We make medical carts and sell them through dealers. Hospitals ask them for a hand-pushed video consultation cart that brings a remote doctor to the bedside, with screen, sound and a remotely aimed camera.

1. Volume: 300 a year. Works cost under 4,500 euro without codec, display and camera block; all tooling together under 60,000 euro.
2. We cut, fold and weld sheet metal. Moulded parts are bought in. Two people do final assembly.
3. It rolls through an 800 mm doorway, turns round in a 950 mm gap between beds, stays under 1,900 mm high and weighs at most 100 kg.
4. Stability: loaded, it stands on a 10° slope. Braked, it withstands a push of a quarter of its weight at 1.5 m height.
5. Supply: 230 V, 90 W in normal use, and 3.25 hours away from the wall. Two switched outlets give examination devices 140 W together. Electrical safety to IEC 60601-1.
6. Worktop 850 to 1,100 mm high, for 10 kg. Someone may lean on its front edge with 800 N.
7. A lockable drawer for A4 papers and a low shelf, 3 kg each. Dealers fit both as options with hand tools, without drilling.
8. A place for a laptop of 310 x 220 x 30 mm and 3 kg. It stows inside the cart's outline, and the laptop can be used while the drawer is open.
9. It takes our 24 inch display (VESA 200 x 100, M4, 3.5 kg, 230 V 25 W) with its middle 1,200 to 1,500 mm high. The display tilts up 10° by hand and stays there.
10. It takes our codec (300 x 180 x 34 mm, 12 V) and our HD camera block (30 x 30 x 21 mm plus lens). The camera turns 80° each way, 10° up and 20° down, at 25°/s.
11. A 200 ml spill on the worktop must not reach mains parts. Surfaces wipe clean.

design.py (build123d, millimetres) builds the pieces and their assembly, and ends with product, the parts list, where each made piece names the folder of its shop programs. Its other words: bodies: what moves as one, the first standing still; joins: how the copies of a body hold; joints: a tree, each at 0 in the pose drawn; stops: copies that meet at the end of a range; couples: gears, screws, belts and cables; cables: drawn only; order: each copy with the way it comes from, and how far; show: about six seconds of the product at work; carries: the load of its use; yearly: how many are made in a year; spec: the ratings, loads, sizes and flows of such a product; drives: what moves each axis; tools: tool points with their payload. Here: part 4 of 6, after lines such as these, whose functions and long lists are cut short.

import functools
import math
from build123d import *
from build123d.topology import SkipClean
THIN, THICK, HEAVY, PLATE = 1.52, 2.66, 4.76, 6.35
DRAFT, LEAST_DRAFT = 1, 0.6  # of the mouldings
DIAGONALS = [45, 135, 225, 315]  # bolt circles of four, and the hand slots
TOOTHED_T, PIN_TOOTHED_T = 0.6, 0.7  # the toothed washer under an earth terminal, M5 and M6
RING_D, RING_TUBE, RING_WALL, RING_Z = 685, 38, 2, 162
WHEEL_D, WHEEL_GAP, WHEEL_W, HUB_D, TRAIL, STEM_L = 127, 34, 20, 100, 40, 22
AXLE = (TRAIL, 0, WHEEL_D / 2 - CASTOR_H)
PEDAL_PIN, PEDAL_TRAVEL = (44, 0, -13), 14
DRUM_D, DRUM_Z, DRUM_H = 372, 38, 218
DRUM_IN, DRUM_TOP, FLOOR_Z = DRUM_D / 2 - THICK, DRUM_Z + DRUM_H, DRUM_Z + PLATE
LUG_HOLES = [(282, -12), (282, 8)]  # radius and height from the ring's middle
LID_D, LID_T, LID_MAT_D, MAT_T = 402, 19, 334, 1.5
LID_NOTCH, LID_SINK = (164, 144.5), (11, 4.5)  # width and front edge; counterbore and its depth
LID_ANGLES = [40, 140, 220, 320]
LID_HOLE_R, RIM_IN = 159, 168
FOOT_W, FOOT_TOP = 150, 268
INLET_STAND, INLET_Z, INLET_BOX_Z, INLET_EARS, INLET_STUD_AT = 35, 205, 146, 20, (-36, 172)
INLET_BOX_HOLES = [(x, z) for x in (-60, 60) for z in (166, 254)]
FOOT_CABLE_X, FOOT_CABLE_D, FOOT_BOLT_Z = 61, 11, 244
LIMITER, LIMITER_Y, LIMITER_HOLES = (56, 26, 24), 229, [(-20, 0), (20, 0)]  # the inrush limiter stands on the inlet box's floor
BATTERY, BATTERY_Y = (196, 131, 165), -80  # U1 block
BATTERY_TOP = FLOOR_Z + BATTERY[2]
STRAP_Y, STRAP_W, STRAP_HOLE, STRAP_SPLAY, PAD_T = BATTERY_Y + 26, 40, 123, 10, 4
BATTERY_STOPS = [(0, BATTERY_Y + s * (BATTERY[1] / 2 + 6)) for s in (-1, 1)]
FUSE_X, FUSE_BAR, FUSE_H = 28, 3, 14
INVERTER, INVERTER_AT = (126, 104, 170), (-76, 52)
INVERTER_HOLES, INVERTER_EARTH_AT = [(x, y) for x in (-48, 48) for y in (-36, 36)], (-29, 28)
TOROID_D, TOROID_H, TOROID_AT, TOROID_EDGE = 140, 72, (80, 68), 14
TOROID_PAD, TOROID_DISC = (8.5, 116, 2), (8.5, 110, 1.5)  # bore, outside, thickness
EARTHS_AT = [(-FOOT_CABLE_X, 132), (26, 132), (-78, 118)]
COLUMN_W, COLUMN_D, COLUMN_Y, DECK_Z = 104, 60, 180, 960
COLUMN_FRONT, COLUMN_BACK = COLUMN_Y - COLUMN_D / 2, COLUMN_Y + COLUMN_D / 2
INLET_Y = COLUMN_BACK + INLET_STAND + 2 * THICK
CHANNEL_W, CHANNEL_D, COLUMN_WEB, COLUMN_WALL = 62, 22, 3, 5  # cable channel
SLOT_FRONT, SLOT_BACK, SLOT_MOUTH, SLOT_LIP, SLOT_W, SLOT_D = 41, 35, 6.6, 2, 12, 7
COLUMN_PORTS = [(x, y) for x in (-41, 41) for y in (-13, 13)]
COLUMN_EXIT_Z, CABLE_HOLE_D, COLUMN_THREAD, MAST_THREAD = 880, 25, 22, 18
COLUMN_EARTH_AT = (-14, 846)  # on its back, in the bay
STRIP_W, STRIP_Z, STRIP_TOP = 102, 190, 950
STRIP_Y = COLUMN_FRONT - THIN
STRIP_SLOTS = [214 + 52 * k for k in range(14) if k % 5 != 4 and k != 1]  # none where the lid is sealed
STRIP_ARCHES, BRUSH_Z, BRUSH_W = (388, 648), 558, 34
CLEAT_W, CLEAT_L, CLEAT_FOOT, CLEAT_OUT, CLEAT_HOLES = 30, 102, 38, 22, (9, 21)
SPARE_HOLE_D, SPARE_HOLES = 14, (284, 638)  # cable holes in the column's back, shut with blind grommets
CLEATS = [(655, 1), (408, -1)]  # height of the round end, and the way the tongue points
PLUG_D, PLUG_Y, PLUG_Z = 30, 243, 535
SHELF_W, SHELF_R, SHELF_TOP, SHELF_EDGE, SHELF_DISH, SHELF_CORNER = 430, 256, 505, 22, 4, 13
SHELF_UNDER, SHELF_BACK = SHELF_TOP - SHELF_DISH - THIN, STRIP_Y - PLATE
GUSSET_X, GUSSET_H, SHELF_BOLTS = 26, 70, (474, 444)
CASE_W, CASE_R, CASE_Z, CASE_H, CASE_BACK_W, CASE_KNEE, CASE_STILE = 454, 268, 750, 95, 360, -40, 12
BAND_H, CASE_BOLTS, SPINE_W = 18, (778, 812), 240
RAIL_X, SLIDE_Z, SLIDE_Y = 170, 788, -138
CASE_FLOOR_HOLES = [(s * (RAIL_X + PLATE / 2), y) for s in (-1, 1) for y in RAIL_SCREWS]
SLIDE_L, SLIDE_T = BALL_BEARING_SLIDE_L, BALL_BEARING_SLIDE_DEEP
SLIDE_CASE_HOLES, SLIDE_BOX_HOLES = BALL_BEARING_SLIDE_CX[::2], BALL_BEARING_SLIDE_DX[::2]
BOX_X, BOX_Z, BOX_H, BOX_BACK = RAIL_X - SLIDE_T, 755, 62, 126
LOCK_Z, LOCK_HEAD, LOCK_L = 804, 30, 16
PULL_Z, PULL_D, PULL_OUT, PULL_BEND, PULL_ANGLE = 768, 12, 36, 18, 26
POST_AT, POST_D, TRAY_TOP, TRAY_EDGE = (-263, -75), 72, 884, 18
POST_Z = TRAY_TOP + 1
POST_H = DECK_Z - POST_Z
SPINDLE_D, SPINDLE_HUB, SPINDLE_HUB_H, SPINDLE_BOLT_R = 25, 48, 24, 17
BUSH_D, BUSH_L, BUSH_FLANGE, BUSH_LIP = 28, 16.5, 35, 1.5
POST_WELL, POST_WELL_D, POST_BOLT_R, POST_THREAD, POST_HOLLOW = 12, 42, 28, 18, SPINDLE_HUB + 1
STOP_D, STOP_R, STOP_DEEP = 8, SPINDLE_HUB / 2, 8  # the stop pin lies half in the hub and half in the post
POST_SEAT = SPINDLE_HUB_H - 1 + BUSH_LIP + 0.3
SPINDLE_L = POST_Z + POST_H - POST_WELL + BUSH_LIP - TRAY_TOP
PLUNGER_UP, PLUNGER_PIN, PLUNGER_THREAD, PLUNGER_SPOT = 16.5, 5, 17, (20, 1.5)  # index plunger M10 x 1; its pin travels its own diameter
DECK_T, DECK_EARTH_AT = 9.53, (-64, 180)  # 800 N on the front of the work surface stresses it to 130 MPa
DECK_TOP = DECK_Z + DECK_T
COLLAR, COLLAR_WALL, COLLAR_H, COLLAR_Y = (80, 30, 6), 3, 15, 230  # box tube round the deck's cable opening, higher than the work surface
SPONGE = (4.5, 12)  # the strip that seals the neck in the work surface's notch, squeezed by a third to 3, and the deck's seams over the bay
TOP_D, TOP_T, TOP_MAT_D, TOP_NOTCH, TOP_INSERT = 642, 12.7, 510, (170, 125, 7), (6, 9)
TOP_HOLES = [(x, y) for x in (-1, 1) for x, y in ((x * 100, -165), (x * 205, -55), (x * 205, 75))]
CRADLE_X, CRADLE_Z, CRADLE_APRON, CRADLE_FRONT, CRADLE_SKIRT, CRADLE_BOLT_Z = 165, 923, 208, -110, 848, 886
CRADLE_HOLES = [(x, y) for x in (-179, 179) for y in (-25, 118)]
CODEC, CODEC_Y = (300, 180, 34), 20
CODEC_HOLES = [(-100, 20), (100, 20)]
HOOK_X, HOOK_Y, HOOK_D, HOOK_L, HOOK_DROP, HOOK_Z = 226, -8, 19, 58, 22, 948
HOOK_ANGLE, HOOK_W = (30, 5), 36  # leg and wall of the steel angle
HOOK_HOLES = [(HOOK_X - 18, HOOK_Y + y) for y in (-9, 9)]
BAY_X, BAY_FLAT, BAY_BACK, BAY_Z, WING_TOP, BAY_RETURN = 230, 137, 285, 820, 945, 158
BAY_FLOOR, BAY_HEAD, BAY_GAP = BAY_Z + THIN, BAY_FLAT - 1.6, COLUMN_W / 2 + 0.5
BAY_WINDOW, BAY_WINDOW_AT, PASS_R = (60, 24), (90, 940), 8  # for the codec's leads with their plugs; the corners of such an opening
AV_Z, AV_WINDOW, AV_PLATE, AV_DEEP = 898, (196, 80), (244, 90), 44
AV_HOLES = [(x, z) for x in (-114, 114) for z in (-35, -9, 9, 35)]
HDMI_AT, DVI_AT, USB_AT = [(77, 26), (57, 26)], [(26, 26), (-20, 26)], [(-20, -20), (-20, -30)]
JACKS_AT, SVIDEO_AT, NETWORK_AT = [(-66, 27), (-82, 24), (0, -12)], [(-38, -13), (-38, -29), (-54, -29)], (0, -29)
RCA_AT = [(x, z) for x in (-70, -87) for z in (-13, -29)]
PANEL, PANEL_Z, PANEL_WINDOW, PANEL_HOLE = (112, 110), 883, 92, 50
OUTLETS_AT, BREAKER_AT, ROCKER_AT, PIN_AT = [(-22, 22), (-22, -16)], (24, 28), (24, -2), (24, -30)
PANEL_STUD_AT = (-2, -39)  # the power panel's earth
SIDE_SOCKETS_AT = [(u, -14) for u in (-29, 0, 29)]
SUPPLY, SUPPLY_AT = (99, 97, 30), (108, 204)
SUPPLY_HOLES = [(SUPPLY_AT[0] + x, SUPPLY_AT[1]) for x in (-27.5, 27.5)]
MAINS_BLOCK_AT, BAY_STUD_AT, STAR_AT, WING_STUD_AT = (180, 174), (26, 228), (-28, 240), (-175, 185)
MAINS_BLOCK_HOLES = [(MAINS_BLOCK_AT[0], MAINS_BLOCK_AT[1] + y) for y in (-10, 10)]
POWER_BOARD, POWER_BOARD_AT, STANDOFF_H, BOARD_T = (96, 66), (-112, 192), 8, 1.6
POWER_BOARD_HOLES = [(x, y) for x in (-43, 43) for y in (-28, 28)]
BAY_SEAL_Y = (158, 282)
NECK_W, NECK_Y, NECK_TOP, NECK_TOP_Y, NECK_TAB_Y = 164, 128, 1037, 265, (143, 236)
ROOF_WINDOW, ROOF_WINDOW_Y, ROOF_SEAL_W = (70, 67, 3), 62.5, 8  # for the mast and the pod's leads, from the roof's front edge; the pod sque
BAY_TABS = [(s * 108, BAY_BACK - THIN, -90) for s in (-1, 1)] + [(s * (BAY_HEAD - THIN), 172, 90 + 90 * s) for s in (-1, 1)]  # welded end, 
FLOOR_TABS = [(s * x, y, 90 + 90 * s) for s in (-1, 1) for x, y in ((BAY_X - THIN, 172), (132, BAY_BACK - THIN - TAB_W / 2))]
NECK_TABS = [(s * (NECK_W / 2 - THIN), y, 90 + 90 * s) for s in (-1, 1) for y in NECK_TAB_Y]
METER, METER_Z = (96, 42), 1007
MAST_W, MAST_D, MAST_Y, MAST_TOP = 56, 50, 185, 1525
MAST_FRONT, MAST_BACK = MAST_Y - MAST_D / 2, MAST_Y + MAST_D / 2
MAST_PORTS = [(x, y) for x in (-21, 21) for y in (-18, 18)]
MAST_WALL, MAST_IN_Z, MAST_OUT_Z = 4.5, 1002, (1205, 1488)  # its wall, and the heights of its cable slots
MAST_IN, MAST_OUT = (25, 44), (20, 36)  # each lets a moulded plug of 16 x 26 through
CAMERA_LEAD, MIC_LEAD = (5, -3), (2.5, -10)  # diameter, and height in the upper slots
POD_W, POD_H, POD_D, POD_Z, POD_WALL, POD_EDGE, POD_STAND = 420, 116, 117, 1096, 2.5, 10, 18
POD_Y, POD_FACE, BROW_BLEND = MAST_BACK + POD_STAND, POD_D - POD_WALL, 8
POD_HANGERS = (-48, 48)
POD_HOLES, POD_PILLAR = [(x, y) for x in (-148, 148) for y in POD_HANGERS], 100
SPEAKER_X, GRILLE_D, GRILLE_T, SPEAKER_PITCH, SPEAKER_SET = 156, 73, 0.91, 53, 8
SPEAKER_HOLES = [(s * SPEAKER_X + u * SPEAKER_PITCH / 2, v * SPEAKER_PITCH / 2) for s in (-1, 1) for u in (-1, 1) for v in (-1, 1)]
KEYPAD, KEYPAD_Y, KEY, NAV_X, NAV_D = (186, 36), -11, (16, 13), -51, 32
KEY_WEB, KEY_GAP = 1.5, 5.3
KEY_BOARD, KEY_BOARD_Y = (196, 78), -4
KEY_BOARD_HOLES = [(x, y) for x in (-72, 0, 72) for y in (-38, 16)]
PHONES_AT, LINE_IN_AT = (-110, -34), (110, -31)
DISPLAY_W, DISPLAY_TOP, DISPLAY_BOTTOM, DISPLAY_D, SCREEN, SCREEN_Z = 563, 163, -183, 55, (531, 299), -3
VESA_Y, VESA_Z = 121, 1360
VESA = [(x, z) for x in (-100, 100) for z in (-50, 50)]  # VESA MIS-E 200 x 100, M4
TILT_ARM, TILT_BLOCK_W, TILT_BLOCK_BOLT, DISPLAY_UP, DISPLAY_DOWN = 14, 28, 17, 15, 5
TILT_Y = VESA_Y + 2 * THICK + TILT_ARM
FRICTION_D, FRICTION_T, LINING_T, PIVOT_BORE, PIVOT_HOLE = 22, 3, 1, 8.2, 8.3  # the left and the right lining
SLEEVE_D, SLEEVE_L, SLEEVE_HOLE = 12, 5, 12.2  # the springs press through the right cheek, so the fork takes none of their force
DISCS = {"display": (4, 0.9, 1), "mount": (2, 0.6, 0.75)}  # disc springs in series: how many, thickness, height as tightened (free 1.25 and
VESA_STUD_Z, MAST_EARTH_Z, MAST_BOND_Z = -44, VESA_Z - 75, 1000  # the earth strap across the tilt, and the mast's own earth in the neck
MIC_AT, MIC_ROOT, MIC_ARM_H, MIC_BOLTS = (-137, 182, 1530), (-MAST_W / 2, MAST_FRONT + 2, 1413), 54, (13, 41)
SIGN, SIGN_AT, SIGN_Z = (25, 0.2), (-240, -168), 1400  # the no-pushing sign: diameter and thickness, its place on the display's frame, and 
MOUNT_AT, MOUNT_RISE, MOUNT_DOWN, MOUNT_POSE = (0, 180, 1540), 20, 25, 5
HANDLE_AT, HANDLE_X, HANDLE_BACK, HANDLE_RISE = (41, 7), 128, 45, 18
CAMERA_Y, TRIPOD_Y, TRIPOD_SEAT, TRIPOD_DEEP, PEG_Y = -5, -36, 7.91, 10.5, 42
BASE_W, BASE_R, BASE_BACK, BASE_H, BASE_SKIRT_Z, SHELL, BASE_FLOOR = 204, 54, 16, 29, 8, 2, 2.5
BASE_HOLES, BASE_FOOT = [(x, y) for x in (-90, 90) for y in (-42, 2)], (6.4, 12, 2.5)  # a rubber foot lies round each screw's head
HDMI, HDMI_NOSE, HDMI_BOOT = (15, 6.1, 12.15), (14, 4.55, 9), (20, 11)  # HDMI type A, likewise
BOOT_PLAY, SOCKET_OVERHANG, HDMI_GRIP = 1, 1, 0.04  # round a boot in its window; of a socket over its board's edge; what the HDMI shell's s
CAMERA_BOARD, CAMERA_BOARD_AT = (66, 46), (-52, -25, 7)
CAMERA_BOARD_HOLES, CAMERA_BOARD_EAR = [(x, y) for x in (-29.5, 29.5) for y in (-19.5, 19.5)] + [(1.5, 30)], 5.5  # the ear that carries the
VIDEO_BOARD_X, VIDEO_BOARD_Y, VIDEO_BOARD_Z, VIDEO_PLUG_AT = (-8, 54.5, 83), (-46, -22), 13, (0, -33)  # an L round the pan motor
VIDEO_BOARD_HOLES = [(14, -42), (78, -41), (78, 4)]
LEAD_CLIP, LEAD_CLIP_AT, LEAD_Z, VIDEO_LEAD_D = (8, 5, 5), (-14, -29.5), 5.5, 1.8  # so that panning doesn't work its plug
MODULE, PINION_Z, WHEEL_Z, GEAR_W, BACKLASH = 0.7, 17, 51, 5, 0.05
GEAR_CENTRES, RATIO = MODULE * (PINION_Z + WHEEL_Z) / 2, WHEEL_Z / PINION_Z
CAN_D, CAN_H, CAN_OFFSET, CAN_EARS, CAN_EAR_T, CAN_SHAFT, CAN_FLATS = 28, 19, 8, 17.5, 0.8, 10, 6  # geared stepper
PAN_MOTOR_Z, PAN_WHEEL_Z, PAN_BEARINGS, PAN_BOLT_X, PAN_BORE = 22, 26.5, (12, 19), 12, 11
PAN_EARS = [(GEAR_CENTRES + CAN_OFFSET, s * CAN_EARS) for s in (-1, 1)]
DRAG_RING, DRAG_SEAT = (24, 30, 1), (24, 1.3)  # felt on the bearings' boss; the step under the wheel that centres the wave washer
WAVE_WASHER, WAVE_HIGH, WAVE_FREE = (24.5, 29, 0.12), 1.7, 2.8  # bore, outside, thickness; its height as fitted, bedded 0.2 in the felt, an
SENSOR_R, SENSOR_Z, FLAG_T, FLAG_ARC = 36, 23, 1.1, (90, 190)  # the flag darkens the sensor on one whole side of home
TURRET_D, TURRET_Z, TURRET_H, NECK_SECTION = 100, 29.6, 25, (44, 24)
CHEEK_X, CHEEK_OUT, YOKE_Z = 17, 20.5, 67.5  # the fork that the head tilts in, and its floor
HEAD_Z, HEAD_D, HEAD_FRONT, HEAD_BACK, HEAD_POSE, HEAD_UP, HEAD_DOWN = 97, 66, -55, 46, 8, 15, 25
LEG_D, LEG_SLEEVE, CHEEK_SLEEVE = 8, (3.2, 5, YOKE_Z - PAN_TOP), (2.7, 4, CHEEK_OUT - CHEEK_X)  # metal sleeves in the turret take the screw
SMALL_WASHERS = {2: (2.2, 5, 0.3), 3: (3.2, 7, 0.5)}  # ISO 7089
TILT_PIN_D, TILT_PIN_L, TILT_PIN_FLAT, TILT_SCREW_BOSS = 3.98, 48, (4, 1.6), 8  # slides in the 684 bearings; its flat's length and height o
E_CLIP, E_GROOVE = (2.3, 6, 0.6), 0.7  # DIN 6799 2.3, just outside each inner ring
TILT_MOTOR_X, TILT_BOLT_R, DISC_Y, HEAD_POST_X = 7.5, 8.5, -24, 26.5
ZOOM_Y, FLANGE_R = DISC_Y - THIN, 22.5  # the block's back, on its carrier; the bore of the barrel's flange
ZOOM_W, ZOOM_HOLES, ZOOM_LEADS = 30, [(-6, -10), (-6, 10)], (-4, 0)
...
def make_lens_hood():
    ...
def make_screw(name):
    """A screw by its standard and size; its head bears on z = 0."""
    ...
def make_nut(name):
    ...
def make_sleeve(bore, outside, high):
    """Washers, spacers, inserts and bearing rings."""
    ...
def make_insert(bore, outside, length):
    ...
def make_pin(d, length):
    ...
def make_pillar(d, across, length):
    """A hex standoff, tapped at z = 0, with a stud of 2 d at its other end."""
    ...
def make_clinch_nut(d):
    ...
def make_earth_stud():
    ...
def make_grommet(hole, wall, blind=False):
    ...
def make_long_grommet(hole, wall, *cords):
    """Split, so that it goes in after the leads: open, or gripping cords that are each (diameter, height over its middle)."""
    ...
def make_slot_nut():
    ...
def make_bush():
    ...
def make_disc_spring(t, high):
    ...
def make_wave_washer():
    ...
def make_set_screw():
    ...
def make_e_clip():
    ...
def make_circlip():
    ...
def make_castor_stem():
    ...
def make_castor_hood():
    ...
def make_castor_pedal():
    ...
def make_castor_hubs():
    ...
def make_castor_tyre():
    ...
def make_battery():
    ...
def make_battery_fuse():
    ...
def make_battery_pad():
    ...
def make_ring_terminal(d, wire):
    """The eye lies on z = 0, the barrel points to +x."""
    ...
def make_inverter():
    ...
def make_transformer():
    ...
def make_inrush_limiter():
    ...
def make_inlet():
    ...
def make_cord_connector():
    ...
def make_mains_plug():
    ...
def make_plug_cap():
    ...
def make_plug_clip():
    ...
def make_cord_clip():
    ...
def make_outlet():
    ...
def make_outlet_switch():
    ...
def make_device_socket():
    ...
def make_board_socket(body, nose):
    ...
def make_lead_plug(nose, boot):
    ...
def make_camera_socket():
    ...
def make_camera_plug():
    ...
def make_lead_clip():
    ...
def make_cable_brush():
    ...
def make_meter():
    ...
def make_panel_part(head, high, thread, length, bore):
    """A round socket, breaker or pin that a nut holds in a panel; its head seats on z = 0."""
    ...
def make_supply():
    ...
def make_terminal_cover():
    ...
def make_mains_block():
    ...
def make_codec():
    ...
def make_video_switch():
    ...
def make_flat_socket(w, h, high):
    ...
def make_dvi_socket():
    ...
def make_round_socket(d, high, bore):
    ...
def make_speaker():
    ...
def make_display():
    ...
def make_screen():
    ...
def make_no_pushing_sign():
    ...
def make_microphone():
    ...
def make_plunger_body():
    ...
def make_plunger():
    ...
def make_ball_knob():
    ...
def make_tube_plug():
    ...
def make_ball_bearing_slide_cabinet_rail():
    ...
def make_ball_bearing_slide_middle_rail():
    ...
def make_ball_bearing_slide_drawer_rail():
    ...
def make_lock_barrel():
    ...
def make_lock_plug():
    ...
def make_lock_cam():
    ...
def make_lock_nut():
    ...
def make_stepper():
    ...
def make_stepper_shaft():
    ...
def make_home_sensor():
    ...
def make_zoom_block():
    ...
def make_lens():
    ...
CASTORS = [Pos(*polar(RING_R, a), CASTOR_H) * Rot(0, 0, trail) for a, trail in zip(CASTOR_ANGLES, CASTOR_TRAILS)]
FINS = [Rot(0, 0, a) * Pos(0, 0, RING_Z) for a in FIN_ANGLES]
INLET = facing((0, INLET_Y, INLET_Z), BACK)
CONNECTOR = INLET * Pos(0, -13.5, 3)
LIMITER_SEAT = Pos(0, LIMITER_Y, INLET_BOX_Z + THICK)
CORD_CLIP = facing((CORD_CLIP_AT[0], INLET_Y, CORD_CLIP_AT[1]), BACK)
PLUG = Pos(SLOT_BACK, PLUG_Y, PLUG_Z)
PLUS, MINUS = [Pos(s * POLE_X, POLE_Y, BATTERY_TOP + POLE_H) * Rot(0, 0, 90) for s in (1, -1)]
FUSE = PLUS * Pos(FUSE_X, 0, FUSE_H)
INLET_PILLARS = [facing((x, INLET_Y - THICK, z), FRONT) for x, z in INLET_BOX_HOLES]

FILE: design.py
TOROID = Pos(*TOROID_AT, FLOOR_Z + TOROID_PAD[2])
TOROID_TOP = TOROID * Pos(0, 0, TOROID_H + TOROID_PAD[2])
SLIDES = [Location(Plane((s * RAIL_X, SLIDE_Y, SLIDE_Z), x_dir=FRONT, z_dir=(-s, 0, 0))) for s in (1, -1)]
LOCK = facing((0, -CASE_R, LOCK_Z), FRONT)
TRAY = Pos(*POST_AT, TRAY_TOP)
POST_SIDE = facing((*POST_AT, POST_Z + PLUNGER_UP), LEFT)
PLUNGER = POST_SIDE * Pos(0, 0, POST_HOLLOW / 2 + PLUNGER_THREAD)
HOOK = Pos(HOOK_X, HOOK_Y, HOOK_Z) * Rot(0, 90 + HOOK_DROP, 0)
AV = facing((0, BAY_BACK - 2 * THIN, AV_Z), BACK)
POWER_PANEL, DEVICE_PANEL = facet(1) * Pos(0, 0, THIN), facet(-1) * Pos(0, 0, THIN)
POWER_PCB = Pos(*POWER_BOARD_AT, BAY_Z + STANDOFF_H)
POD = facing((0, POD_Y, POD_Z), FRONT)
SPEAKER_Z, KEY_BOARD_Z = POD_FACE - SPEAKER_SET - 0.8, POD_FACE - KEY_WEB - KEY_GAP - BOARD_T
DISPLAY, DISPLAY_PIVOT = Pos(0, VESA_Y, VESA_Z), Pos(0, TILT_Y, VESA_Z)
SIGNS = [DISPLAY * facing((SIGN_AT[0], -DISPLAY_D, SIGN_AT[1]), FRONT), facing((0, MAST_BACK, SIGN_Z), BACK)]
MOUNT = Pos(MOUNT_AT) * Rot(MOUNT_POSE, 0, 0)
HANDLE = MOUNT * Pos(0, *HANDLE_AT) * Rot(HANDLE_RISE, 0, 0)
CAMERA = MOUNT * Pos(0, CAMERA_Y, MOUNT_RISE + THICK)
PAN_MOTOR = CAMERA * Pos(GEAR_CENTRES, 0, PAN_MOTOR_Z)
TRUNNION = CAMERA * Pos(0, 0, HEAD_Z)
HEAD = TRUNNION * Rot(HEAD_POSE, 0, 0)
TILT_MOTOR = HEAD * facing((TILT_MOTOR_X, GEAR_CENTRES, 0), RIGHT)
SHAFTS = [PAN_MOTOR, TILT_MOTOR * Rot(0, 0, RATIO * HEAD_POSE)]
PAN_RACES = [CAMERA * Pos(0, 0, z) for z in PAN_BEARINGS]
TILT_RACES = [TRUNNION * facing((s * (NECK_SECTION[0] / 2 - 4), 0, 0), (s, 0, 0)) for s in (-1, 1)]
TILT_CLIPS = [HEAD * facing((s * (NECK_SECTION[0] / 2 + E_GROOVE - E_CLIP[2]), 0, 0), (s, 0, 0)) for s in (-1, 1)]
TURRET_SEATS = [CAMERA * Pos(s * PAN_BOLT_X, 0, YOKE_Z) for s in (-1, 1)]
ZOOM_SEATS = [HEAD * facing((x, DISC_Y + 3, z), BACK) for x, z in ZOOM_HOLES]
PIVOTS = {"display": (DISPLAY_PIVOT, TILT_BLOCK_W / 2), "mount": (MOUNT, MAST_W / 2)}  # each with half its block's width
LEFT_FACES, RIGHT_FACES = [{name: pivot * facing((s * x, 0, 0), (s, 0, 0)) for name, (pivot, x) in PIVOTS.items()} for s in (-1, 1)]
CHEEK, SPRING_SEAT = FRICTION_T + THICK, LINING_T + THIN + SLEEVE_L
OVER = Rot(180, 0, 0)
DISC_PLACES = {name: [RIGHT_FACES[name] * Pos(0, 0, SPRING_SEAT + (k + 0.5) * high) * Rot(180 * (k + 1), 0, 0) for k in range(count)] for name, (count, _, high) in DISCS.items()}
SIDES = (-1, 1)

# the earth's ring terminals: on screws with toothed washers, and on studs
EARTH_SEATS = {
    "drum": Pos(*EARTHS_AT[0], FLOOR_Z) * Rot(0, 0, 90),
    "riser": Pos(*EARTHS_AT[1], FLOOR_Z) * Rot(0, 0, 90),
    "strap": facing((0, MAST_FRONT, MAST_EARTH_Z), FRONT) * Rot(0, 0, -90),
    "column": facing((COLUMN_EARTH_AT[0], COLUMN_BACK, COLUMN_EARTH_AT[1]), BACK) * Rot(0, 0, 180),
    "deck": Pos(*DECK_EARTH_AT, DECK_TOP) * Rot(0, 0, 90),
    "mast": facing((-MAST_W / 2, MAST_Y, MAST_BOND_Z), LEFT) * Rot(0, 0, 180),
    "to inverter": Pos(*EARTHS_AT[2], FLOOR_Z) * Rot(0, 0, 180),
    "inverter": Pos(*INVERTER_AT, FLOOR_Z) * Pos(*INVERTER_EARTH_AT, INVERTER[2]) * Rot(0, 0, 90),
}

EARTH_STUDS = [  # each with the thickness of its sheet, and its terminals from the lowest up
    (facing((INLET_STUD_AT[0], INLET_Y - THICK, INLET_STUD_AT[1]), FRONT) * Rot(0, 0, 90), THICK, ["inlet box"]),
    (Pos(*BAY_STUD_AT, BAY_FLOOR) * Rot(0, 0, 180), THIN, ["bay floor", "to block"]),
    (DISPLAY * facing((0, THICK, VESA_STUD_Z), BACK) * Rot(0, 0, -90), THICK, ["display"]),
    (facing((*WING_STUD_AT, WING_TOP - THIN), DOWN), THIN, ["bay"]),
    (Pos(*STAR_AT, BAY_FLOOR), THIN, ["to column", "to bay", "to deck", "to mast"]),
    (facet(1) * Pos(PANEL_STUD_AT) * OVER * Rot(0, 0, 180), THIN, ["power panel"]),
]
EARTHS = {
    **{name: seat * Pos(0, 0, TOOTHED_T) for name, seat in EARTH_SEATS.items()},
    **{name: place * Pos(0, 0, k) * Rot(0, 0, 360 * k / len(names)) for place, _, names in EARTH_STUDS for k, name in enumerate(names)},
}
PIN_SEAT = facet(1) * Pos(PIN_AT) * OVER * Rot(0, 0, 180)  # of the equipotential pin's washer, behind the power panel
PIN_TERMINAL = PIN_SEAT * Pos(0, 0, PIN_TOOTHED_T)

# clinch nuts: M4 in the drawer, the column's foot and the inlet box, M3 in the inlet box and the bay
CLINCH_M4 = [*[slide * Pos(-x, 0, SLIDE_T + THIN) for slide in SLIDES for x in SLIDE_BOX_HOLES], *[place * Pos(0, 0, INLET_STAND + THICK) for place in INLET_PILLARS], CORD_CLIP * Pos(0, 0, -THICK) * OVER]
PANEL_SCREWS = [panel * Pos(u * PANEL_HOLE, v * PANEL_HOLE) for panel in (POWER_PANEL, DEVICE_PANEL) for u in SIDES for v in SIDES]
CLINCH_M3 = [*[INLET * Pos(s * INLET_EARS, 0, -THICK) * OVER for s in SIDES], *[place * Pos(0, 0, -2 * THIN) * OVER for place in PANEL_SCREWS]]

# the M6 slot nuts of the column, from the lowest up
FRONT_NUTS = [facing((s * SLOT_FRONT, COLUMN_FRONT + SLOT_LIP, z), FRONT) for z in (STRIP_SLOTS[0], *reversed(SHELF_BOLTS), *CASE_BOLTS, CRADLE_BOLT_Z) for s in SIDES]
BACK_NUTS = [facing((x, COLUMN_BACK - SLOT_LIP, z), BACK) for x, z in ((-SLOT_BACK, FOOT_BOLT_Z), (SLOT_BACK, FOOT_BOLT_Z), (SLOT_BACK, PLUG_Z))]

# Thread locker goes on the castors' stems and on the fin, column, deck, mast, post, tray, spindle and cam screws; none goes into the camera, whose ABS it would crack.
SCREWS = {
    "Fin screw": ("ISO7380 M6x14", [fin * facing((r, PLATE / 2 + 1.6, z), BACK) for fin in FINS for r, z in LUG_HOLES]),
    "Column screw": ("ISO7380 M8x25", [facing((x, y + COLUMN_Y, DRUM_Z), DOWN) for x, y in COLUMN_PORTS]),
    "Foot screw": ("ISO7380 M6x10", [facing((s * SLOT_BACK, COLUMN_BACK + THICK, FOOT_BOLT_Z), BACK) for s in SIDES]),
    "Inlet box screw": ("ISO7380 M4x8", [facing((x, INLET_Y, z), BACK) for x, z in INLET_BOX_HOLES]),
    "Inlet screw": ("ISO10642 M3x8", [INLET * Pos(s * INLET_EARS, 0, 3) for s in SIDES]),
    "Limiter screw": ("ISO7380 M3x8", [LIMITER_SEAT * facing((x, y, -THICK), DOWN) for x, y in LIMITER_HOLES]),
    "Cord clip screw": ("ISO7380 M4x8", [CORD_CLIP * Pos(0, 0, 2)]),
    "Inverter screw": ("ISO7380 M5x12", [Pos(*INVERTER_AT, DRUM_Z) * facing((x, y, 0), DOWN) for x, y in INVERTER_HOLES]),
    "Transformer screw": ("ISO4762 M8x100", [Pos(*TOROID_AT, DRUM_Z) * OVER]),
    "Earth screw": ("ISO7380 M5x8", [EARTHS[name] * Pos(0, 0, 1) for name in EARTH_SEATS]),
    "Strap screw": ("ISO7380 M5x8", [Pos(s * STRAP_HOLE, STRAP_Y, FLOOR_Z + THIN) for s in SIDES]),
    "Battery stop": ("ISO4762 M6x6", [Pos(x, y, FLOOR_Z) for x, y in BATTERY_STOPS]),
    "Pole screw": ("ISO7380 M6x10", [PLUS * Pos(0, 0, FUSE_BAR), FUSE * Pos(0, 0, 1), MINUS * Pos(0, 0, 1)]),
    "Lid screw": ("ISO7380 M5x20", [Pos(*polar(LID_HOLE_R, a), DRUM_TOP + LID_T - MAT_T - LID_SINK[1]) for a in LID_ANGLES]),
    "Strip screw": ("ISO7380 M6x10", [facing((s * SLOT_FRONT, STRIP_Y, STRIP_SLOTS[0]), FRONT) for s in SIDES]),
    "Cleat screw": ("ISO7380 M4x8", [facing((0, COLUMN_BACK + THICK, z + way * along), BACK) for z, way in CLEATS for along in CLEAT_HOLES]),
    "Plug clip screw": ("ISO7380 M6x12", [facing((SLOT_BACK, COLUMN_BACK + 4, PLUG_Z), BACK)]),
    "Shelf screw": ("ISO7380 M6x16", [facing((s * SLOT_FRONT, SHELF_BACK, z), FRONT) for z in SHELF_BOLTS for s in SIDES]),
    "Case screw": ("ISO7380 M6x16", [facing((s * SLOT_FRONT, STRIP_Y - THIN - HEAVY, z), FRONT) for z in CASE_BOLTS for s in SIDES]),
    "Case floor screw": ("ISO7380 M3x8", [facing((x, y, CASE_Z), DOWN) for x, y in CASE_FLOOR_HOLES]),
    "Skirt screw": ("ISO7380 M6x10", [facing((s * SLOT_FRONT, STRIP_Y - THIN, CRADLE_BOLT_Z), FRONT) for s in SIDES]),
    "Slide screw": ("ISO7380 M4x6", [slide * Pos(-x, 0, 1) for slide in SLIDES for x in SLIDE_CASE_HOLES]),
    "Drawer screw": ("ISO7380 M4x5", [slide * Pos(-x, 0, SLIDE_T - 1) * OVER for slide in SLIDES for x in SLIDE_BOX_HOLES]),
    "Cam screw": ("ISO7380 M4x8", [LOCK * Pos(0, 0, -LOCK_L - 3.2) * OVER]),
    "Pull screw": ("ISO7380 M5x10", [facing((*polar(CASE_R - THIN - 0.04, a), PULL_Z), (*polar(-1, a), 0)) for a in (270 - PULL_ANGLE, 270 + PULL_ANGLE)]),
    "Tray screw": ("ISO7380 M6x14", [TRAY * facing((*polar(SPINDLE_BOLT_R, a), -PLATE), DOWN) for a in DIAGONALS]),
    "Spindle screw": ("ISO7380 M8x16", [TRAY * Pos(0, 0, SPINDLE_L + 2.5)]),
    "Post screw": ("ISO10642 M6x25", [Pos(*POST_AT, DECK_TOP) * Pos(*polar(POST_BOLT_R, a)) for a in DIAGONALS]),
    "Mast screw": ("ISO10642 M6x25", [facing((x, y + MAST_Y, DECK_Z), DOWN) for x, y in MAST_PORTS]),
    "Deck screw": ("ISO7380 M8x30", [Pos(x, y + COLUMN_Y, DECK_TOP) for x, y in COLUMN_PORTS]),
    "Neck screw": ("ISO7380 M5x16", [facing((x, y, DECK_Z), DOWN) for x, y in tab_holes(NECK_TABS)]),
    "Bay screw": ("ISO10642 M5x16", [Pos(x, y, DECK_TOP) for x, y in tab_holes(BAY_TABS)]),
    "Bay floor screw": ("ISO7380 M5x8", [facing((x, y, BAY_Z), DOWN) for x, y in tab_holes(FLOOR_TABS)]),
    "Surface screw": ("ISO7380 M5x16", [facing((x, y, DECK_Z), DOWN) for x, y in TOP_HOLES]),
    "Cradle screw": ("ISO7380 M4x8", [facing((x, y, DECK_Z - THIN), DOWN) for x, y in CRADLE_HOLES]),
    "Codec screw": ("ISO7380 M4x6", [facing((x, y, CRADLE_Z), DOWN) for x, y in CODEC_HOLES]),
    "Hook screw": ("ISO7380 M5x12", [facing((x, y, DECK_Z - HOOK_ANGLE[1]), DOWN) for x, y in HOOK_HOLES]),
    "Video switch screw": ("ISO7380 M3x8", [AV * Pos(x, z, 2 * THIN) for x, z in AV_HOLES]),
    "Panel screw": ("ISO7380 M3x6", PANEL_SCREWS),
    "Supply screw": ("ISO7380 M3x6", [facing((x, y, BAY_Z), DOWN) for x, y in SUPPLY_HOLES + MAINS_BLOCK_HOLES]),
    "Power board screw": ("ISO7380 M3x6", [POWER_PCB * Pos(x, y, BOARD_T) for x, y in POWER_BOARD_HOLES]),
    "Speaker screw": ("TAPPING 2.9x8", [POD * Pos(x, y, SPEAKER_Z) * OVER for x, y in SPEAKER_HOLES]),
    "Keypad screw": ("TAPPING 2.9x8", [POD * Pos(x, y, KEY_BOARD_Z) * OVER for x, y in KEY_BOARD_HOLES]),
    "Pod screw": ("ISO7380 M3x8", [POD * Pos(x, y, -THIN) * OVER for x, y in POD_HOLES]),
    "Pod hanger screw": ("ISO7380 M4x25", [POD * Pos(0, y, -THIN) * OVER for y in POD_HANGERS]),
    "Tilt block screw": ("ISO4762 M5x14", [facing((0, MAST_FRONT - 8, VESA_Z + s * TILT_BLOCK_BOLT), FRONT) for s in SIDES]),
    "Display pivot bolt": ("ISO7380 M8x60", [LEFT_FACES["display"] * Pos(0, 0, CHEEK)]),
    "Display screw": ("ISO7380 M4x10", [DISPLAY * facing((x, THICK, z), BACK) for x, z in VESA]),
    "Microphone bracket screw": ("ISO7380 M4x8", [facing((MIC_ROOT[0] - THICK, MIC_AT[1], MIC_ROOT[2] + z), LEFT) for z in MIC_BOLTS]),
    "Microphone screw": ("ISO7380 M4x8", [Pos(MIC_AT) * facing((0, 0, -THICK), DOWN)]),
    "Mount block screw": ("ISO4762 M6x30", [Pos(x, y + MAST_Y, MOUNT_AT[2]) for x, y in MAST_PORTS]),
    "Mount pivot bolt": ("ISO7380 M8x80", [LEFT_FACES["mount"] * Pos(0, 0, CHEEK)]),
    "Camera cover screw": ("TAPPING 2.9x25", [CAMERA * Pos(x, y) * OVER for x, y in BASE_HOLES]),
    "Camera board screw": ("TAPPING 2.2x6.5", [CAMERA * Pos(CAMERA_BOARD_AT) * Pos(x, y, BOARD_T) for x, y in CAMERA_BOARD_HOLES]),
    "Video board screw": ("TAPPING 2.2x6.5", [CAMERA * Pos(x, y, VIDEO_BOARD_Z + BOARD_T) for x, y in VIDEO_BOARD_HOLES]),
    "Pan motor screw": ("TAPPING 2.9x8", [CAMERA * Pos(x, y, PAN_MOTOR_Z) for x, y in PAN_EARS]),
    "Turret screw": ("ISO4762 M3x40", [seat * Pos(0, 0, SMALL_WASHERS[3][2]) for seat in TURRET_SEATS]),
    "Tilt wheel screw": ("ISO7380 M2.5x8", [TRUNNION * facing((CHEEK_OUT, 0, s * TILT_BOLT_R), RIGHT) for s in SIDES]),
    "Tilt motor screw": ("TAPPING 2.9x8", [HEAD * facing((TILT_MOTOR_X - CAN_EAR_T, y, z), LEFT) for y, z in PAN_EARS]),
    "Zoom block screw": ("ISO4762 M2x8", [seat * Pos(0, 0, SMALL_WASHERS[2][2]) for seat in ZOOM_SEATS]),
    "Head screw": ("TAPPING 2.2x9.5", [HEAD * facing((s * HEAD_POST_X, ZOOM_Y - SHELL, 0), FRONT) for s in SIDES]),
}


def screws(name):
    size, places = SCREWS[name]
    return [place * make_screw(size) for place in places]


if __name__ == "__main__":
    assembly = Compound(children=[
        Pos(0, 0, DRUM_Z) * make_drum_floor(),  # Drum floor-1
        Pos(0, 0, DRUM_Z) * make_drum(),  # Drum-1
        Pos(0, COLUMN_BACK, DRUM_Z) * make_column_foot(),  # Column foot-1
        Pos(0, COLUMN_BACK, FOOT_TOP) * make_foot_cap(),  # Foot cap-1
        *[place * make_fin() for place in FINS],  # Fin
        Pos(0, 0, DRUM_TOP - PLATE) * make_drum_rim(),  # Drum rim-1
        Pos(0, 0, RING_Z) * make_ring(),  # Ring-1
        *[place * Pos(0, -PLATE / 2) * make_ring_lug() for place in FINS],  # Ring lug
        *[place * Pos(0, 0, -1.6) * make_sleeve(6.4, 12, 1.6) for place in SCREWS["Fin screw"][1]],  # Fin washer
        *[place * make_castor_boss() for place in CASTORS],  # Castor boss
        *[place * make_castor_stem() for place in CASTORS],  # Castor stem
        *[place * make_castor_hood() for place in CASTORS],  # Castor hood
        *[place * Pos(PEDAL_PIN) * make_castor_pedal() for place in CASTORS],  # Castor pedal
        *[place * Pos(AXLE) * make_castor_hubs() for place in CASTORS],  # Castor hubs
        *[place * Pos(AXLE) * facing((0, s * WHEEL_GAP / 2, 0), (0, s, 0)) * make_castor_tyre() for place in CASTORS for s in SIDES],  # Castor tyre
        Pos(*INVERTER_AT, FLOOR_Z) * make_inverter(),  # Inverter-1
        TOROID * make_transformer(),  # Transformer-1
        *[place * OVER * make_sleeve(*TOROID_PAD) for place in (TOROID, TOROID_TOP)],  # Transformer pad
        TOROID_TOP * make_sleeve(*TOROID_DISC),  # Transformer disc-1
        TOROID_TOP * Pos(0, 0, TOROID_DISC[2]) * make_nut("ISO10511 M8"),  # Transformer nut-1
        Pos(0, BATTERY_Y, FLOOR_Z) * make_battery(),  # Battery-1
        Pos(0, STRAP_Y, BATTERY_TOP) * make_battery_pad(),  # Battery pad-1
        Pos(0, STRAP_Y, FLOOR_Z) * make_battery_strap(),  # Battery strap-1
        PLUS * make_battery_fuse(),  # Battery fuse-1
        *[place * make_ring_terminal(6, 6) for place in (FUSE, MINUS)],  # Battery terminal
        *[place * make_ring_terminal(5, 3) for place in EARTHS.values()],  # Earth terminal
        *[seat * make_sleeve(5.3, 10, TOOTHED_T) for seat in EARTH_SEATS.values()],  # Toothed washer
        *[place * Pos(0, 0, -sheet) * make_earth_stud() for place, sheet, _ in EARTH_STUDS],  # Earth stud
        *[place * Pos(0, 0, len(names)) * make_nut("ISO10511 M5") for place, _, names in EARTH_STUDS],  # Earth nut
        *[place * make_clinch_nut(4) for place in CLINCH_M4],  # Clinch nut
        *[place * make_clinch_nut(3) for place in CLINCH_M3],  # Small clinch nut
        *[place * make_pillar(4, 7, INLET_STAND) for place in INLET_PILLARS],  # Inlet pillar
        *[facing((s * FOOT_CABLE_X, COLUMN_BACK + THICK, INLET_Z), BACK) * make_grommet(FOOT_CABLE_D, THICK) for s in SIDES],  # Foot grommet
        Pos(0, INLET_Y, INLET_BOX_Z) * make_inlet_box(),  # Inlet box-1
        INLET * make_inlet(),  # Mains inlet-1
        LIMITER_SEAT * make_inrush_limiter(),  # Inrush limiter-1
        CONNECTOR * make_cord_connector(),  # Cord connector-1
        CORD_CLIP * make_cord_clip(),  # Cord clip-1
        Pos(0, 0, DRUM_TOP) * make_drum_lid(),  # Drum lid-1
        Pos(0, 0, DRUM_TOP + LID_T - MAT_T) * make_lid_mat(),  # Lid mat-1
        Pos(0, 0, FOOT_TOP + THICK) * make_lid_seal(),  # Lid seal-1
        Pos(0, COLUMN_Y, FLOOR_Z) * make_column(),  # Column-1
        facing((0, COLUMN_FRONT + CHANNEL_D, COLUMN_EXIT_Z), FRONT) * make_grommet(CABLE_HOLE_D, COLUMN_WEB),  # Web grommet-1
        facing((0, COLUMN_BACK, COLUMN_EXIT_Z), BACK) * make_grommet(CABLE_HOLE_D, COLUMN_WALL),  # Column grommet-1
        *[facing((0, COLUMN_BACK, z), BACK) * make_grommet(SPARE_HOLE_D, COLUMN_WALL, blind=True) for z in SPARE_HOLES],  # Blind grommet
        *[place * make_slot_nut() for place in FRONT_NUTS + BACK_NUTS],  # Slot nut
        Pos(0, COLUMN_FRONT, STRIP_Z) * make_column_strip(),  # Column strip-1
        facing((0, STRIP_Y, BRUSH_Z), FRONT) * make_cable_brush(),  # Cable brush-1
        *[Pos(0, COLUMN_BACK, z) * Rot(0, 90 - 90 * way, 0) * make_cord_cleat() for z, way in CLEATS],  # Cord cleat
        PLUG * make_plug_clip(),  # Plug clip-1
        PLUG * make_mains_plug(),  # Mains plug-1
        PLUG * Pos(0, 0, 26) * make_plug_cap(),  # Plug cap-1
        Pos(0, 0, SHELF_UNDER) * make_shelf_plate(),  # Shelf plate-1
        Pos(0, 0, SHELF_TOP - SHELF_EDGE) * make_shelf_rim(),  # Shelf rim-1
        Pos(0, 0, SHELF_TOP - SHELF_EDGE) * make_shelf_band(),  # Shelf band-1
        Pos(0, STRIP_Y, SHELF_UNDER) * make_shelf_heel(),  # Shelf heel-1
        *[Pos(x, SHELF_BACK, SHELF_UNDER) * make_shelf_gusset() for x in (GUSSET_X, -GUSSET_X - THICK)],  # Shelf gusset
        Pos(0, 0, CASE_Z) * make_case_wall(),  # Case wall-1
        Pos(0, 0, CASE_Z) * make_case_floor(),  # Case floor-1
        Pos(0, 0, CASE_Z + CASE_H - THIN) * make_case_top(),  # Case top-1
        Pos(0, 0, CASE_Z + CASE_H - THIN - BAND_H) * make_case_band(),  # Case band-1
        *[Pos(x, 0, CASE_Z + THIN) * make_case_rail() for x in (RAIL_X, -RAIL_X - PLATE)],  # Case rail
        Pos(0, STRIP_Y - THIN, CASE_Z + THIN) * make_case_spine(),  # Case spine-1
        *[Pos(0, STRIP_Y + HEAVY / 2, CASE_Z) * Rot(0, 0, a) * make_case_rib() for a in (0, 180)],  # Case rib
        Pos(0, LOCK_L - CASE_R - 1, CASE_Z + CASE_H - THIN - BAND_H) * make_lock_keeper(),  # Lock keeper-1
        *[place * make_ball_bearing_slide_cabinet_rail() for place in SLIDES],  # Slide cabinet rail
        *[place * make_ball_bearing_slide_middle_rail() for place in SLIDES],  # Slide middle rail
        *[place * make_ball_bearing_slide_drawer_rail() for place in SLIDES],  # Slide drawer rail
        Pos(0, 0, BOX_Z) * make_drawer_box(),  # Drawer box-1
        Pos(0, 0, CASE_Z) * make_drawer_front(),  # Drawer front-1
        Pos(0, 0, PULL_Z) * make_drawer_pull(),  # Drawer pull-1
        LOCK * make_lock_barrel(),  # Lock barrel-1
        LOCK * make_lock_plug(),  # Lock plug-1
        LOCK * Pos(0, 0, -LOCK_L - 0.2) * make_lock_cam(),  # Lock cam-1
        LOCK * Pos(0, 0, -LOCK_L - 2.2) * OVER * make_sleeve(4.3, 12, 1),  # Cam washer-1
        LOCK * Pos(0, 0, -THIN - 0.3) * make_lock_nut(),  # Lock nut-1
        TRAY * Pos(0, 0, -PLATE) * make_tray_plate(),  # Tray plate-1
        TRAY * Pos(0, 0, -TRAY_EDGE) * make_tray_rim(),  # Tray rim-1
        TRAY * make_tray_mat(),  # Tray mat-1
        TRAY * Pos(STOP_R, 0, -PLATE) * make_pin(STOP_D, 14),  # Tray stop pin-1
        TRAY * make_tray_spindle(),  # Tray spindle-1
        TRAY * Pos(0, 0, SPINDLE_L) * make_sleeve(8.4, BUSH_FLANGE, 2.5),  # Spindle washer-1
        Pos(*POST_AT, POST_Z) * make_tray_post(),  # Tray post-1
        *[facing((*POST_AT, POST_Z + z), way) * make_bush() for z, way in ((POST_SEAT, DOWN), (POST_H - POST_WELL, UP))],  # Tray bush
        PLUNGER * make_plunger_body(),  # Plunger body-1
        PLUNGER * make_plunger(),  # Plunger-1
        POST_SIDE * Pos(0, 0, POST_D / 2 - PLUNGER_SPOT[1]) * make_nut("ISO4035 M10x1"),  # Plunger nut-1
        Pos(0, 0, DECK_Z) * make_deck(),  # Deck-1
        Pos(0, COLLAR_Y, DECK_TOP) * make_deck_collar(),  # Deck collar-1
        Pos(0, 0, DECK_TOP) * make_work_surface(),  # Work surface-1
        *[facing((x, y, DECK_TOP), DOWN) * make_insert(5, 6, 8) for x, y in TOP_HOLES],  # Surface insert
        Pos(0, 0, DECK_TOP + TOP_T - MAT_T) * make_surface_mat(),  # Surface mat-1
        Pos(0, 0, CRADLE_Z) * make_codec_cradle(),  # Codec cradle-1
        Pos(0, CODEC_Y, CRADLE_Z + THIN) * make_codec(),  # Codec-1
        Pos(HOOK_X, HOOK_Y, DECK_Z) * Rot(0, 180, 0) * make_hook_bracket(),  # Hook bracket-1
        HOOK * make_hook_tube(),  # Hook tube-1
        HOOK * Pos(0, 0, HOOK_L) * make_tube_plug(),  # Hook plug-1
        Pos(0, 0, BAY_Z) * make_bay_wall(),  # Bay wall-1
        *[Pos(0, COLUMN_FRONT + THIN / 2, BAY_Z) * Rot(0, 0, a) * make_bay_front() for a in (0, 180)],  # Bay front
        *[facing((s * BAY_WINDOW_AT[0], COLUMN_FRONT, BAY_WINDOW_AT[1]), FRONT) * make_long_grommet(BAY_WINDOW, THIN) for s in SIDES],  # Bay grommet
        Pos(0, 0, BAY_Z) * make_bay_floor(),  # Bay floor-1
        Pos(0, 0, WING_TOP - THIN) * make_right_wing_top(),  # Right wing top-1
        Pos(0, 0, WING_TOP - THIN) * make_left_wing_top(),  # Left wing top-1
        *[Pos(x, y, z) * Rot(0, 0, a) * make_weld_tab() for tabs, z in ((BAY_TABS, DECK_Z - PLATE), (NECK_TABS, DECK_TOP), (FLOOR_TABS, BAY_FLOOR)) for x, y, a in tabs],  # Weld tab
        AV * make_socket_plate(),  # Socket plate-1
        AV * make_lower_socket_plate(),  # Lower socket plate-1
        AV * make_video_switch(),  # Video switch-1
        *[AV * Pos(-x, z) * make_flat_socket(15, 6, 2.5) for x, z in HDMI_AT],  # HDMI socket
        *[AV * Pos(-x, z) * make_dvi_socket() for x, z in DVI_AT],  # DVI socket
        *[AV * Pos(-x, z) * make_flat_socket(14, 7, 2.5) for x, z in USB_AT],  # USB socket
        AV * Pos(-NETWORK_AT[0], NETWORK_AT[1]) * make_flat_socket(16, 13.5, 2.5),  # Network socket-1
        *[AV * Pos(-x, z) * make_round_socket(6.4, 3, 3.6) for x, z in JACKS_AT],  # Audio socket
        *[AV * Pos(-x, z) * make_round_socket(11.4, 3, 9) for x, z in SVIDEO_AT],  # S-video socket
        *[AV * Pos(-x, z) * make_round_socket(8.3, 9, 3.3) for x, z in RCA_AT],  # RCA socket
        facet(1) * make_power_panel(),  # Power panel-1
        *[POWER_PANEL * Pos(place) * make_outlet() for place in OUTLETS_AT],  # Outlet
        POWER_PANEL * Pos(ROCKER_AT) * make_outlet_switch(),  # Outlet switch-1
        POWER_PANEL * Pos(BREAKER_AT) * make_panel_part(15, 3, 12, 28, -8),  # Outlet breaker-1
        facet(1) * Pos(BREAKER_AT) * OVER * make_nut("ISO4035 M12x1"),  # Breaker nut-1
        POWER_PANEL * Pos(PIN_AT) * make_panel_part(10, 2, 6, 10, -6),  # Equipotential pin-1
        PIN_SEAT * make_sleeve(6.4, 11, PIN_TOOTHED_T),  # Pin washer-1
        PIN_TERMINAL * make_ring_terminal(6, 3),  # Pin terminal-1
        PIN_TERMINAL * Pos(0, 0, 1) * make_nut("ISO4035 M6"),  # Pin nut-1
        facet(-1) * make_device_panel(),  # Device panel-1
        *[DEVICE_PANEL * Pos(place) * make_device_socket() for place in SIDE_SOCKETS_AT],  # Device socket
        Pos(*SUPPLY_AT, BAY_FLOOR) * make_supply(),  # Supply-1
        Pos(*SUPPLY_AT, BAY_FLOOR) * make_terminal_cover(),  # Terminal cover-1
        Pos(*MAINS_BLOCK_AT, BAY_FLOOR) * make_mains_block(),  # Mains block-1
        *[POWER_PCB * Pos(x, y, -STANDOFF_H) * make_sleeve(3, 4.2, STANDOFF_H) for x, y in POWER_BOARD_HOLES],  # Standoff
        POWER_PCB * make_power_board(),  # Power board-1

        Pos(0, 0, DECK_TOP) * make_neck(),  # Neck-1
        Pos(0, 0, DECK_TOP) * make_neck_vent(),  # Neck vent-1
        Pos(0, 0, DECK_TOP) * ROOF * Pos(0, ROOF_WINDOW_Y) * make_roof_seal(),  # Roof seal-1
        Pos(0, 0, DECK_TOP) * make_neck_seal(),  # Neck seal-1
        *[Pos(s * (BAY_HEAD + SPONGE[0] / 2), sum(BAY_SEAL_Y) / 2, DECK_Z) * make_bay_seal() for s in SIDES],  # Bay seal
        facing((0, NECK_Y, METER_Z), FRONT) * make_meter(),  # Battery meter-1
        Pos(0, MAST_Y, DECK_TOP) * make_mast(),  # Mast-1
        facing((0, MAST_BACK, MAST_IN_Z), BACK) * make_long_grommet(MAST_IN, MAST_WALL),  # Mast grommet-1
        *[facing((s * MAST_W / 2, MAST_Y, MAST_OUT_Z[0]), (s, 0, 0)) * make_long_grommet(MAST_OUT, MAST_WALL, (6, 0)) for s in SIDES],  # Display lead bushing
        *[facing((s * MAST_W / 2, MAST_Y, MAST_OUT_Z[1]), (s, 0, 0)) * make_long_grommet(MAST_OUT, MAST_WALL, CAMERA_LEAD, MIC_LEAD) for s in SIDES],  # Camera lead bushing
        POD * make_pod_shell(),  # Pod shell-1
        *[POD * Pos(x, y, POD_PILLAR) * OVER * make_insert(3, 4, 6) for x, y in POD_HOLES],  # Pod insert
        *[POD * Pos(x, y) * make_pillar(3, 5.5, POD_PILLAR) for x, y in POD_HOLES],  # Pod pillar
        POD * make_pod_back(),  # Pod back-1
        *[POD * Pos(0, y) * make_sleeve(4.3, 8, POD_STAND) for y in POD_HANGERS],  # Pod spacer
        POD * Pos(0, POD_H / 2) * Rot(DRAFT - 90, 0, 0) * Pos(0, -POD_STAND - MAST_D / 2) * make_pod_collar(),  # Pod collar-1
        *[POD * Pos(s * SPEAKER_X, 0, SPEAKER_Z) * make_speaker() for s in SIDES],  # Speaker
        *[POD * Pos(s * SPEAKER_X, 0, POD_D - GRILLE_T) * make_grille() for s in SIDES],  # Grille
        POD * Pos(0, KEYPAD_Y, POD_FACE) * make_key_mat(),  # Key mat-1
        POD * Pos(0, KEY_BOARD_Y, KEY_BOARD_Z) * make_keypad_board(),  # Keypad board-1
        POD * Pos(*PHONES_AT, POD_D) * make_panel_part(14, 2, 10, 14, 6.4),  # Headphone jack-1
        POD * Pos(*PHONES_AT, POD_FACE) * OVER * make_nut("ISO4035 M10x0.75"),  # Headphone jack nut-1
        POD * Pos(*LINE_IN_AT, POD_D) * make_panel_part(7.5, 1, 6, 12, 3.6),  # Line jack-1
        POD * Pos(*LINE_IN_AT, POD_FACE) * OVER * make_nut("ISO4035 M6"),  # Line jack nut-1
        DISPLAY_PIVOT * make_tilt_block(),  # Tilt block-1
        DISPLAY_PIVOT * make_tilt_clevis(),  # Tilt clevis-1
        DISPLAY * make_vesa_plate(),  # VESA plate-1
        DISPLAY * make_display(),  # Display-1
        DISPLAY * Pos(0, 4 - DISPLAY_D, SCREEN_Z) * make_screen(),  # Screen-1
        *[place * make_no_pushing_sign() for place in SIGNS],  # No-pushing sign
        *[face * make_sleeve(PIVOT_BORE, FRICTION_D, FRICTION_T) for face in LEFT_FACES.values()],  # Friction washer
        *[face * make_sleeve(PIVOT_BORE, FRICTION_D, LINING_T) for face in RIGHT_FACES.values()],  # Thin friction washer
        *[face * Pos(0, 0, LINING_T) * make_pressure_plate() for face in RIGHT_FACES.values()],  # Pressure plate
        *[face * Pos(0, 0, LINING_T + THIN) * make_sleeve(PIVOT_BORE, SLEEVE_D, SLEEVE_L) for face in RIGHT_FACES.values()],  # Pivot sleeve
        *[place * make_disc_spring(*DISCS["display"][1:]) for place in DISC_PLACES["display"]],  # Disc spring
        *[place * make_disc_spring(*DISCS["mount"][1:]) for place in DISC_PLACES["mount"]],  # Light disc spring
        *[RIGHT_FACES[name] * Pos(0, 0, SPRING_SEAT + count * high) * make_nut("ISO10511 M8") for name, (count, _, high) in DISCS.items()],  # Pivot nut
        Pos(MIC_ROOT) * make_microphone_bracket(),  # Microphone bracket-1
        Pos(MIC_AT) * make_microphone(),  # Microphone-1
        Pos(MOUNT_AT) * make_mount_block(),  # Mount block-1
        MOUNT * make_camera_shelf(),  # Camera shelf-1
        HANDLE * make_mount_handle(),  # Mount handle-1
        HANDLE * facing((HANDLE_X, HANDLE_BACK, 0), BACK) * make_ball_knob(),  # Handle knob-1
        CAMERA * make_camera_tray(),  # Camera tray-1
        CAMERA * Pos(0, TRIPOD_Y) * OVER * make_insert(6.35, 8, 9),  # Tripod insert-1
        CAMERA * Pos(0, TRIPOD_Y, -THICK) * OVER * make_screw("UNC 6.35x9.5"),  # Tripod screw-1
        CAMERA * make_camera_cover(),  # Camera cover-1
        CAMERA * Pos(CAMERA_BOARD_AT) * make_camera_board(),  # Camera board-1
        CAMERA * CAMERA_SOCKETS[0] * make_camera_socket(),  # Camera socket-1
        CAMERA * CAMERA_SOCKETS[0] * make_camera_plug(),  # Camera plug-1
        CAMERA * Pos(0, 0, VIDEO_BOARD_Z) * make_video_board(),  # Video board-1
        CAMERA * CAMERA_SOCKETS[1] * make_board_socket(HDMI, HDMI_NOSE),  # Video socket-1
        CAMERA * CAMERA_SOCKETS[1] * make_lead_plug((HDMI_NOSE[0] + HDMI_GRIP, HDMI_NOSE[1] + HDMI_GRIP, HDMI_NOSE[2]), HDMI_BOOT),  # Video plug-1
        CAMERA * Pos(*LEAD_CLIP_AT, BASE_FLOOR) * make_lead_clip(),  # Lead clip-1
        *[CAMERA * Pos(x, y) * OVER * make_sleeve(*BASE_FOOT) for x, y in BASE_HOLES],  # Camera foot
        PAN_MOTOR * make_stepper(),  # Pan motor-1
        TILT_MOTOR * make_stepper(),  # Tilt motor-1
        *[place * make_stepper_shaft() for place in SHAFTS],  # Motor shaft
        *[place * Pos(0, 0, CAN_SHAFT - CAN_FLATS) * make_pinion() for place in SHAFTS],  # Pinion
        *[place * make_sleeve(19.4, 24, 5) for place in PAN_RACES],  # Pan bearing outer ring
        *[place * make_sleeve(15, 17.9, 5) for place in PAN_RACES],  # Pan bearing inner ring
        CAMERA * Pos(0, 0, PAN_WHEEL_Z) * make_pan_wheel(),  # Pan wheel-1
        PAN_RACES[1] * Pos(0, 0, 5) * make_sleeve(*DRAG_RING),  # Drag ring-1
        CAMERA * Pos(0, 0, PAN_WHEEL_Z - WAVE_HIGH) * make_wave_washer(),  # Drag spring-1
        PAN_RACES[0] * Pos(0, 0, -1) * make_circlip(),  # Pan circlip-1
        CAMERA * Pos(0, SENSOR_R, SENSOR_Z) * Rot(0, 0, 90) * make_home_sensor(),  # Home sensor-1
        CAMERA * Pos(0, 0, TURRET_Z) * make_turret(),  # Turret-1
        *[seat * OVER * make_sleeve(*LEG_SLEEVE) for seat in TURRET_SEATS],  # Turret sleeve
        *[seat * make_sleeve(*SMALL_WASHERS[3]) for seat in TURRET_SEATS],  # Turret washer
        *[place * OVER * make_sleeve(*CHEEK_SLEEVE) for place in SCREWS["Tilt wheel screw"][1]],  # Cheek sleeve
        TRUNNION * facing((CHEEK_X - GEAR_W, 0, 0), RIGHT) * make_tilt_wheel(),  # Tilt wheel-1
        *[place * make_sleeve(6.4, 9, 4) for place in TILT_RACES],  # Tilt bearing outer ring
        *[place * make_sleeve(4, 5.6, 4) for place in TILT_RACES],  # Tilt bearing inner ring
        HEAD * facing((0, 0, 0), RIGHT) * make_tilt_pin(),  # Tilt pin-1
        *[place * make_e_clip() for place in TILT_CLIPS],  # Tilt clip
        HEAD * Pos(0, 0, TILT_SCREW_BOSS) * make_insert(3, 4, 4),  # Cradle insert-1
        HEAD * Pos(0, 0, TILT_PIN_FLAT[1] + 6) * make_set_screw(),  # Tilt set screw-1
        HEAD * make_head_cradle(),  # Head cradle-1
        HEAD * Pos(-19, 0, 19) * OVER * make_home_sensor(),  # Home sensor-2
        HEAD * facing((0, DISC_Y, 0), FRONT) * make_zoom_carrier(),  # Zoom carrier-1
        *[seat * make_sleeve(*SMALL_WASHERS[2]) for seat in ZOOM_SEATS],  # Zoom block washer
        HEAD * make_zoom_block(),  # Zoom block-1
        HEAD * facing((0, ZOOM_Y - 26, 0), FRONT) * make_lens(),  # Lens-1
        HEAD * make_head_barrel(),  # Head barrel-1
        HEAD * make_head_cap(),  # Head cap-1
        HEAD * make_lens_hood(),  # Lens hood-1
